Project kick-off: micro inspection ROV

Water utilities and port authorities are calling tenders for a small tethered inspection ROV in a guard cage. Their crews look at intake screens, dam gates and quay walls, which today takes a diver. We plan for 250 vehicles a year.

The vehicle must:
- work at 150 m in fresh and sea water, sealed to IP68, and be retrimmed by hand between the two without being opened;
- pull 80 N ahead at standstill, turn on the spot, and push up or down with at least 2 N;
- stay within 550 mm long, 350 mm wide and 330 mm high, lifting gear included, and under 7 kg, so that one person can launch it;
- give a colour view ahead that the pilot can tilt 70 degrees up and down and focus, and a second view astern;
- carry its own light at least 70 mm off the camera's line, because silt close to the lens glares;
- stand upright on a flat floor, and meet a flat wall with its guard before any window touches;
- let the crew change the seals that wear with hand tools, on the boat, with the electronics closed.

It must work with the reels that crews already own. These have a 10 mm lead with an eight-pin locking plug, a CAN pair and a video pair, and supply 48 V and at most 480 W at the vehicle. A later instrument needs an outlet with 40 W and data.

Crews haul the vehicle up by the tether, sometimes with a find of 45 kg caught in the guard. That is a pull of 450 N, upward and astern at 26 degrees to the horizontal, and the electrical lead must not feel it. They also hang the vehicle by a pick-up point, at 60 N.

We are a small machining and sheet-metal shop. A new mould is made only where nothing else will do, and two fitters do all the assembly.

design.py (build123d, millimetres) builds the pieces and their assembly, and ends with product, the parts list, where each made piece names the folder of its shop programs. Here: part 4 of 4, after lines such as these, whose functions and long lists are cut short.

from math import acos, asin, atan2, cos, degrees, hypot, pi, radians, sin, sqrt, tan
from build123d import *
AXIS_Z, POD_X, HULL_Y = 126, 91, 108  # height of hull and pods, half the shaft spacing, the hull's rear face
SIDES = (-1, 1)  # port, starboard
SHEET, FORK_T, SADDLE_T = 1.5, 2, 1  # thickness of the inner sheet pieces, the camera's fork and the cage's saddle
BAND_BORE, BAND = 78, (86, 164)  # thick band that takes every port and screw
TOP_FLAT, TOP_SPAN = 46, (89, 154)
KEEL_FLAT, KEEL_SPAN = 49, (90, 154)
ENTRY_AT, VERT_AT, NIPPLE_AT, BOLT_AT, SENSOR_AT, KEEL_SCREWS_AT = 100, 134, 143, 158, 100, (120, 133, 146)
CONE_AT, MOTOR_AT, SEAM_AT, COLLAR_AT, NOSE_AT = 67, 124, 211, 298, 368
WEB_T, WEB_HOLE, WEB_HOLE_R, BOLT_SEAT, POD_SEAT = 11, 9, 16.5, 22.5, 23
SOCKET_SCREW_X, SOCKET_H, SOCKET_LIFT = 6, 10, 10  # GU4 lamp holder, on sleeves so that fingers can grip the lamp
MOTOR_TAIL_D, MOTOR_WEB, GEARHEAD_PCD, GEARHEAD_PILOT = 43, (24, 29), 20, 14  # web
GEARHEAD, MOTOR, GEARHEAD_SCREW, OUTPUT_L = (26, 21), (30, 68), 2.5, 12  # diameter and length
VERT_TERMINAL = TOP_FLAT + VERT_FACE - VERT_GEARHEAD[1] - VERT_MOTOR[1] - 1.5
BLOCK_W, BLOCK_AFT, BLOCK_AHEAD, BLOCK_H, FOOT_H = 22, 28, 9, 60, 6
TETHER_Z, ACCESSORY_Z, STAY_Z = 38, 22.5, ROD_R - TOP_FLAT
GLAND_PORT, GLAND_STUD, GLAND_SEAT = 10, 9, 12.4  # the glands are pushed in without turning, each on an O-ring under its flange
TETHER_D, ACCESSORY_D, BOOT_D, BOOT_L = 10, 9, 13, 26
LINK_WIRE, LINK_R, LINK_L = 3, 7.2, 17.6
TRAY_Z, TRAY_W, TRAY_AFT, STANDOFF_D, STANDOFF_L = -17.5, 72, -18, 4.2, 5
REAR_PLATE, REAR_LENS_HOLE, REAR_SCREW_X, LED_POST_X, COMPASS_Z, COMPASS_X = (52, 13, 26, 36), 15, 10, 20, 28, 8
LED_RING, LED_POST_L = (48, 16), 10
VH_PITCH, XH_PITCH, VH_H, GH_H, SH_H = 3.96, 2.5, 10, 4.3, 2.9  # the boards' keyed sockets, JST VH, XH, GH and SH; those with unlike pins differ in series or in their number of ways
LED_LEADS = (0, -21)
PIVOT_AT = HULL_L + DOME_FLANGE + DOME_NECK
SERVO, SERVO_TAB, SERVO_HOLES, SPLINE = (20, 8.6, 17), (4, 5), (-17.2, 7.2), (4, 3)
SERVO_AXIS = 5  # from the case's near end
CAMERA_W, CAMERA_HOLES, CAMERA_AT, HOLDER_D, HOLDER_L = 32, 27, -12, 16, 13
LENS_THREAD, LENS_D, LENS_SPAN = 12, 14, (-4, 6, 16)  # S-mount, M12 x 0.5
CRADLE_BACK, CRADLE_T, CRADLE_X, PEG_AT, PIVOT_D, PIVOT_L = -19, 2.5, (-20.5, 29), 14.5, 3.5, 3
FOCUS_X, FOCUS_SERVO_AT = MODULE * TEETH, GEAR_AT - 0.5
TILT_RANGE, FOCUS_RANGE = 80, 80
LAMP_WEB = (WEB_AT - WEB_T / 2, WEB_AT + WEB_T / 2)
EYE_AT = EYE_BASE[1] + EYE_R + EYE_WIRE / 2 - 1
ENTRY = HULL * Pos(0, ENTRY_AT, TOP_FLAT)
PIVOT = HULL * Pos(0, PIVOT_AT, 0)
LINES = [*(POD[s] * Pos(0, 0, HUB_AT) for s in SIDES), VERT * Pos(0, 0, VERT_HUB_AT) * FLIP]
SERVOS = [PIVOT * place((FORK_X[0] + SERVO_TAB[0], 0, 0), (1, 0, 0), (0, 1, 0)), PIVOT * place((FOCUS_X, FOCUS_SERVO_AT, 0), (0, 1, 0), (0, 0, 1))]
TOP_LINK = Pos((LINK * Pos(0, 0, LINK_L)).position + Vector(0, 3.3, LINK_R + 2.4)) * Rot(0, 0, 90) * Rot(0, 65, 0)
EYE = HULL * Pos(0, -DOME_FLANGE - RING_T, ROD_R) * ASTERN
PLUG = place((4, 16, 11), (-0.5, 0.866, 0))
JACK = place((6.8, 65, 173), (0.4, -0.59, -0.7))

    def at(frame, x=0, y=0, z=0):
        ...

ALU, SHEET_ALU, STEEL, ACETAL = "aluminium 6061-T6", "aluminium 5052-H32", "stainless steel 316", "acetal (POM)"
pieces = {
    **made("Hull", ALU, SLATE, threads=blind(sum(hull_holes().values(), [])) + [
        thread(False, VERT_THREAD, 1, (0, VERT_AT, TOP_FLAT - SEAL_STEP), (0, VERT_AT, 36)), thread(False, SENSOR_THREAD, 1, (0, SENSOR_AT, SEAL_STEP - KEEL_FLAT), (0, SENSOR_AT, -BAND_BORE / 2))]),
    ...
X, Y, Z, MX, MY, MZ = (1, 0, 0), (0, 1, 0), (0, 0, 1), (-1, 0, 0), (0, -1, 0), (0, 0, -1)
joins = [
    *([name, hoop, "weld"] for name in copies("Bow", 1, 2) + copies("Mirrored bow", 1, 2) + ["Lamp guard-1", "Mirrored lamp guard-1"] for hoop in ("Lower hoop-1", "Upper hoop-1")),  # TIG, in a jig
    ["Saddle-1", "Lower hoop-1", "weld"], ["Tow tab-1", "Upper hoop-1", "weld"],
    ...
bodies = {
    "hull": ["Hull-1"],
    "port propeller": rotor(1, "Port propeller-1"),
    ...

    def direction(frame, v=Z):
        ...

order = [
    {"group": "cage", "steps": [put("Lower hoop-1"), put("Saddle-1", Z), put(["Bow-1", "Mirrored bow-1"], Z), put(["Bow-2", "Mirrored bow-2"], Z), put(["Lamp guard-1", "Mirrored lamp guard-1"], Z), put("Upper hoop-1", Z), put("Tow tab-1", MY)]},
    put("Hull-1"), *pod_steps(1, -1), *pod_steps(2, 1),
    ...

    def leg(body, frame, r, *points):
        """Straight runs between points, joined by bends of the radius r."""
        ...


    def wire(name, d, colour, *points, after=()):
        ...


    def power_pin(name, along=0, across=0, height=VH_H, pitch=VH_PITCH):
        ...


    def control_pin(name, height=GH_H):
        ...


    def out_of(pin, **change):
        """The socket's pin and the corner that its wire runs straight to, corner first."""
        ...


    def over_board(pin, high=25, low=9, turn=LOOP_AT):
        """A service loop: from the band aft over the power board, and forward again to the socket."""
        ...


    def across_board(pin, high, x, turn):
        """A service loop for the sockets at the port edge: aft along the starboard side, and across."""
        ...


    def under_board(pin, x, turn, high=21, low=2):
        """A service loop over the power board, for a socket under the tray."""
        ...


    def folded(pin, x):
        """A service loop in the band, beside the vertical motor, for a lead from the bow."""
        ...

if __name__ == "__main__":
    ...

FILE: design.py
    def pod_wires(side, s):
        """The motor's wires have a loop, so that they push onto its tabs before the pod is shut. Their crimps go through the nipple, and then into the plug."""
        terminal, tab, holder_at = MOTOR_AT + MOTOR_WEB[1] + GEARHEAD[1] + MOTOR[1] + 2 - HULL_Y, MOTOR[0] / 4 + 0.25, SEAM_AT + LAMP_WEB[1] + SOCKET_LIFT + 5 - HULL_Y
        loop = lambda k: [(s * (POD_X + x), NIPPLE_AT - 1 + k, k * z) for x, z in ((0, tab), (22, tab), (22, -4.7), (-6, -4.7))]
        ends = lambda k: dict(motor=[(s * POD_X, terminal, k * tab), *loop(k), (s * 74, NIPPLE_AT - 1.1, -k * 1.1)],
                              lamp=[(s * POD_X, holder_at, k * 8.5), (s * POD_X, holder_at, k * WEB_HOLE_R), (s * POD_X, NIPPLE_AT + 2, k * WEB_HOLE_R), (s * 74, NIPPLE_AT + 1.1, k * 1.1)])
        return [wire(f"{side} {load} {pole}", 1.6, colour, *ends(k)[load], *((s * (22 - lane), y, ends(k)[load][-1][2]) for y in (NIPPLE_AT + lane, 112)), *over_board(power_pin(side, across=k * pins)))
                for load, lane, pins, colours in (("motor", -1.1, 0.5, ("black", "red")), ("lamp", 1.1, 1.5, ("white", "yellow"))) for k, pole, colour in zip(SIDES, ("minus", "plus"), colours)]

    def from_block(z, x, up, ahead, down_to):
        """From a gland's inner end, round the corner of the tether block and down into the hull."""
        return (x, ENTRY_AT - BLOCK_AFT + GLAND_STUD, TOP_FLAT + z + up), (x, ENTRY_AT + ahead, TOP_FLAT + z + up), (x, ENTRY_AT + ahead, down_to)

    def over_tilt(name, d, colour, start, x, pin):
        """Out of the cradle's back, and in a slack arch behind it, clear of the focus gears."""
        carried = leg("camera cradle", PIVOT, 3.8 * d, start, (start[0], CRADLE_BACK - 7, start[2]), (start[0], CRADLE_BACK - 7, 6))
        return wire(name, d, colour, (x, BAND[1] + 5, -3), (x, BAND[1] + 5, -10), *folded(pin, x), after=carried)

    def round_tray(plug, x, station):
        """From a rear socket of the control board, out past the tray's edge."""
        corner, pin = out_of(control_pin(plug), y=station)
        return pin, corner, (x, station, corner[2])

    servo_cores = ((-1, "minus", "brown"), (0, "plus", "red"), (1, "pulse", "orange"))
    # Rails. 48 V, 10 A (12 A fuse) from the isolated supply in the surface case, through tether plug and tether cores of 1.5 mm2, to the power board; all peaks together are 9.9 A.
    #   12 V, 0.6 A from the power board's converter: gate drivers, both cameras, LED ring; the link carries it to the control board. A small regulator makes 5 V of it for the shunt amplifier.
    #   5 V, 0.5 A (2 A at most) from the control board's converter: logic, both servos, compass, depth sensor.
    # Port and starboard motor, 2.6 A, 3.2 A peak, and vertical motor, 0.65 A, 1.5 A peak: a MOSFET bridge with a shunt each, on the power board; two cores of 0.5 mm2 each.
    #   Each shunt has its own Kelvin pair, amplifier and processor input, 1 V/A and 2.5 V/A. The processor reads them in the on-time, holds the peaks by the duty, and falls back to the rated current after 5 s.
    # Lamps, 0.83 A in series: the power board's dimmer; two cores to each pod.
    # Accessory socket: 48 V behind a 1 A fuse and a high-side switch, which is off until the pilot asks for it; and the CAN pair.
    # Tilt and focus servo: pulses from the processor, a three-core lead each; their potentiometers are the only encoders. There are no brakes.
    # Cameras: the control board's video switch; LED ring: its transistor; compass and depth sensor: its I2C bus; CAN and balanced video: the tether's two pairs, each with a TVS array at its socket.
    # Stop: the switch in the surface case cuts the 48 V, and the bridges are disabled whenever commands cease.
    cables = [
        {"name": "tether lead", "d": TETHER_D, "finish": "black rubber", "through": [
            ["hull", at(ENTRY, 0, -BLOCK_AFT - BOOT_L, TETHER_Z), MY], ["hull", (-0.5, 126, 208), (-0.08, -1, -0.12)], ["hull", (-4.5, 97, 203), (-0.03, -1, -0.06)], ["hull", (-4.5, 68, 195), (0.05, -1, -0.6)], ["hull", (3, 39, 159), (0.24, -0.48, -0.84)], ["hull", (39, -14, 81), (0.3, -0.53, -0.8)],
            ["hull", (36, -22, 35), (-0.24, 0.29, -0.93)], ["hull", (19, -5, 13), (-0.65, 0.7, -0.29)], ["hull", at(PLUG), direction(PLUG)]]},
        {"name": "accessory lead", "d": ACCESSORY_D, "finish": "black rubber", "through": [
            ["hull", at(ENTRY, 0, -BLOCK_AFT - BOOT_L, ACCESSORY_Z), MY], ["hull", (0.5, 128, 193.5), (0.1, -1, 0)], ["hull", (7.5, 100, 193.5), (0.05, -1, -0.1)], ["hull", at(JACK), direction(JACK)]]},
        # The tether's strain relief clips to the upper link. This wire comes taut before the links do, and then runs from the eye under the float's tail, clear of the foam, and over the upper hoop's end.
        # Its nylon jacket keeps the stainless cage out of electric contact with the aluminium
        {"name": "tow wire", "d": 2, "finish": STEEL, "through": [
            ["hull", at(TOP_LINK, z=LINK_L + LINK_R + LINK_WIRE / 2), (0.4, 0.8, 0.45)], ["hull", (28, 13, 277), (0.56, 0.82, -0.07)], ["hull", (33, 25, 263), (-0.35, 0.56, -0.75)],
            ["hull", at(EYE, 0, 4.5, EYE_AT + 4.5), (-0.35, 0.56, -0.75)]]},
        *(wire(f"tether {pole}", 2.2, colour, *from_block(TETHER_Z, k * 2.4, 0, 0.2, 29.5), *across_board(power_pin("tether", along=k / 2), 29.5, 25 + k * 2, 11 - k * 1.5))
          for k, pole, colour in ((-1, "plus", "red"), (1, "minus", "black"))),
        *(wire(f"accessory {pole}", 1.4, colour, *from_block(ACCESSORY_Z, k * 0.8, -1.5, -2.7, 33), *across_board(power_pin("accessory", along=k / 2, pitch=XH_PITCH), 33, 25 + k, 16 - k))
          for k, pole, colour in ((1, "plus", "orange"), (-1, "minus", "black"))),
        wire("tether CAN and video pairs", 2.4, "blue", *from_block(TETHER_Z, 0, 2, 2.6, 21), *under_board(control_pin("tether") + (1.3, 0, 0), -5.5, 46)),
        wire("accessory CAN pair", 1.6, "green", *from_block(ACCESSORY_Z, 0, 0.5, -0.6, 23), *under_board(control_pin("tether") - (2.5, 0, 0), -8.5, 46, 23)),
        *pod_wires("port", -1), *pod_wires("starboard", 1),
        *(wire(f"vertical motor {pole}", 1.6, colour, (k * 1.4, VERT_AT + k * 5.7, VERT_TERMINAL), (k * 13, VERT_AT + k * 5.7, VERT_TERMINAL), (k * 13, 114, VERT_TERMINAL), (k * 13, 112, -15),
               *over_board(power_pin("vertical", across=-k / 2))) for k, pole, colour in ((1, "plus", "red"), (-1, "minus", "black"))),
        wire("depth sensor, four cores", 2, "grey", (0, SENSOR_AT, 15 - KEEL_FLAT), (0, SENSOR_AT + 2, -22), (7, SENSOR_AT + 8, 21), *under_board(control_pin("depth"), 7, 62)),
        *(wire(f"tilt servo {core}", 0.9, colour, (k - 35, PIVOT_AT + SERVO_AXIS - SERVO[0], 0), (k - 35, PIVOT_AT - 32, 0), (k - 27, BAND[1] + 2, -10), *folded(control_pin("tilt") + (k, 0, 0), k - 20))
          for k, core, colour in servo_cores),
        *(over_tilt(f"focus servo {core}", 0.9, colour, (FOCUS_X + k, FOCUS_SERVO_AT - SERVO[2], -4), 20 + k, control_pin("focus") + (k, 0, 0)) for k, core, colour in servo_cores),
        over_tilt("front camera, three cores", 1.3, "black", (0, CAMERA_AT - 3, 0), 16, control_pin("camera", SH_H)),
        wire("board link, fifteen cores", 2.5, "grey", *round_tray("link", -31, -7), (-31, -7, 8), *out_of(power_pin("link", height=GH_H), z=8)),
        wire("compass, four cores", 1.5, "grey", *round_tray("compass", 30, -9.7), (30, -9.7, 20), (22, -9.7, COMPASS_Z), (12, -9.7, COMPASS_Z)),
        wire("rear camera, three cores", 1.5, "black", *round_tray("rear", 30, -6), (30, -6, 0), (13, -6, 0)),
        *(wire(f"LED ring {pole}", 1, colour, *out_of(control_pin("rear") + (k * 0.6 - 1.9, 0, 0), y=-12)[::-1], (k * 1.8, -20, LED_LEADS[1]), (k * 1.8, TRAY_AFT + SHEET - LED_POST_L, LED_LEADS[1]))
          for k, pole, colour in ((-1, "plus", "red"), (1, "minus", "black"))),
    ]

    product = {
        "name": "Micro inspection ROV in a guard cage",
        "yearly": 250,
        "pieces": pieces,
        "bodies": bodies,
        "joins": joins,
        "joints": [
            *({"name": f"{name} thruster", "type": "hinge", "on": "hull", "moves": f"{name} propeller", "at": at(line), "axis": direction(line)} for name, line in zip(("port", "starboard", "vertical"), LINES)),
            {"name": "camera tilt", "type": "hinge", "on": "hull", "moves": "camera cradle", "at": at(PIVOT), "axis": X, "range": [-TILT_RANGE, TILT_RANGE]},
            {"name": "focus", "type": "screw", "on": "camera cradle", "moves": "lens", "at": at(PIVOT), "axis": Y, "pitch": 0.5, "range": [-FOCUS_RANGE, FOCUS_RANGE]},  # the servo's own stops end it
            {"name": "focus pinion", "type": "hinge", "on": "camera cradle", "moves": "focus pinion", "at": at(SERVOS[1]), "axis": Y},
        ],
        "couples": [{"follows": "focus pinion", "drive": "focus", "ratio": -1, "between": ["Focus pinion-1", "Focus ring-1"]}],
        "springs": [{"copy": "Lens spring-1", "from": ["camera cradle", at(PIVOT, y=CAMERA_AT + HOLDER_L)], "to": ["lens", at(PIVOT, y=LENS_SPAN[1])]}],
        "drives": [
            *({"joint": f"{name} thruster", "by": [f"Gearmotor-{k}", f"Gearmotor output-{k}"], "rated": 0.4, "peak": 0.5, "speed": 13800} for k, name in ((1, "port"), (2, "starboard"))),
            {"joint": "vertical thruster", "by": ["Vertical gearmotor-1", "Vertical gearmotor output-1"], "rated": 0.065, "peak": 0.15, "speed": 19800},
            *({"joint": name, "by": [f"{piece} servo-1", f"{piece} servo output-1"], "rated": 0.03, "peak": 0.07, "speed": 300} for name, piece in (("camera tilt", "Tilt"), ("focus", "Focus"))),
        ],
        "tools": [{"on": "Lens-1", "at": at(PIVOT, y=LENS_SPAN[2]), "payload_kg": 0}],  # it carries only its camera
        "balances": True,
        "cables": cables,
        "order": order,
        "show": [
            {"light": True, "move": {"vertical thruster": 1440, "camera tilt": -TILT_RANGE}, "seconds": 1.5},
            {"move": {"port thruster": -1440, "starboard thruster": 1440, "vertical thruster": 1800, "camera tilt": 0}, "seconds": 2},
            {"move": {"port thruster": -2160, "starboard thruster": 720, "camera tilt": TILT_RANGE, "focus": FOCUS_RANGE}, "seconds": 1.5},
            {"move": {"vertical thruster": 720, "camera tilt": 0, "focus": 0}, "seconds": 1.5},
        ],
        "spec": {
            "grams": 5870,
            "volts": 48, "watts": 480, "ip": 68,
            "loads": [{"on": "Wire eye-1", "newtons": 450, "way": [0, -0.9, 0.44]},  # hauled up by the tether, with a find of 45 kg
                      {"on": "Tow tab-1", "newtons": 60, "way": [0, -0.9, 0.44]},  # hung up by the tab, with its own weight
                      *({"on": f"{side} propeller-1", "newtons": 40, "way": Y} for side in ("Port", "Starboard"))],  # full thrust
        },
    }
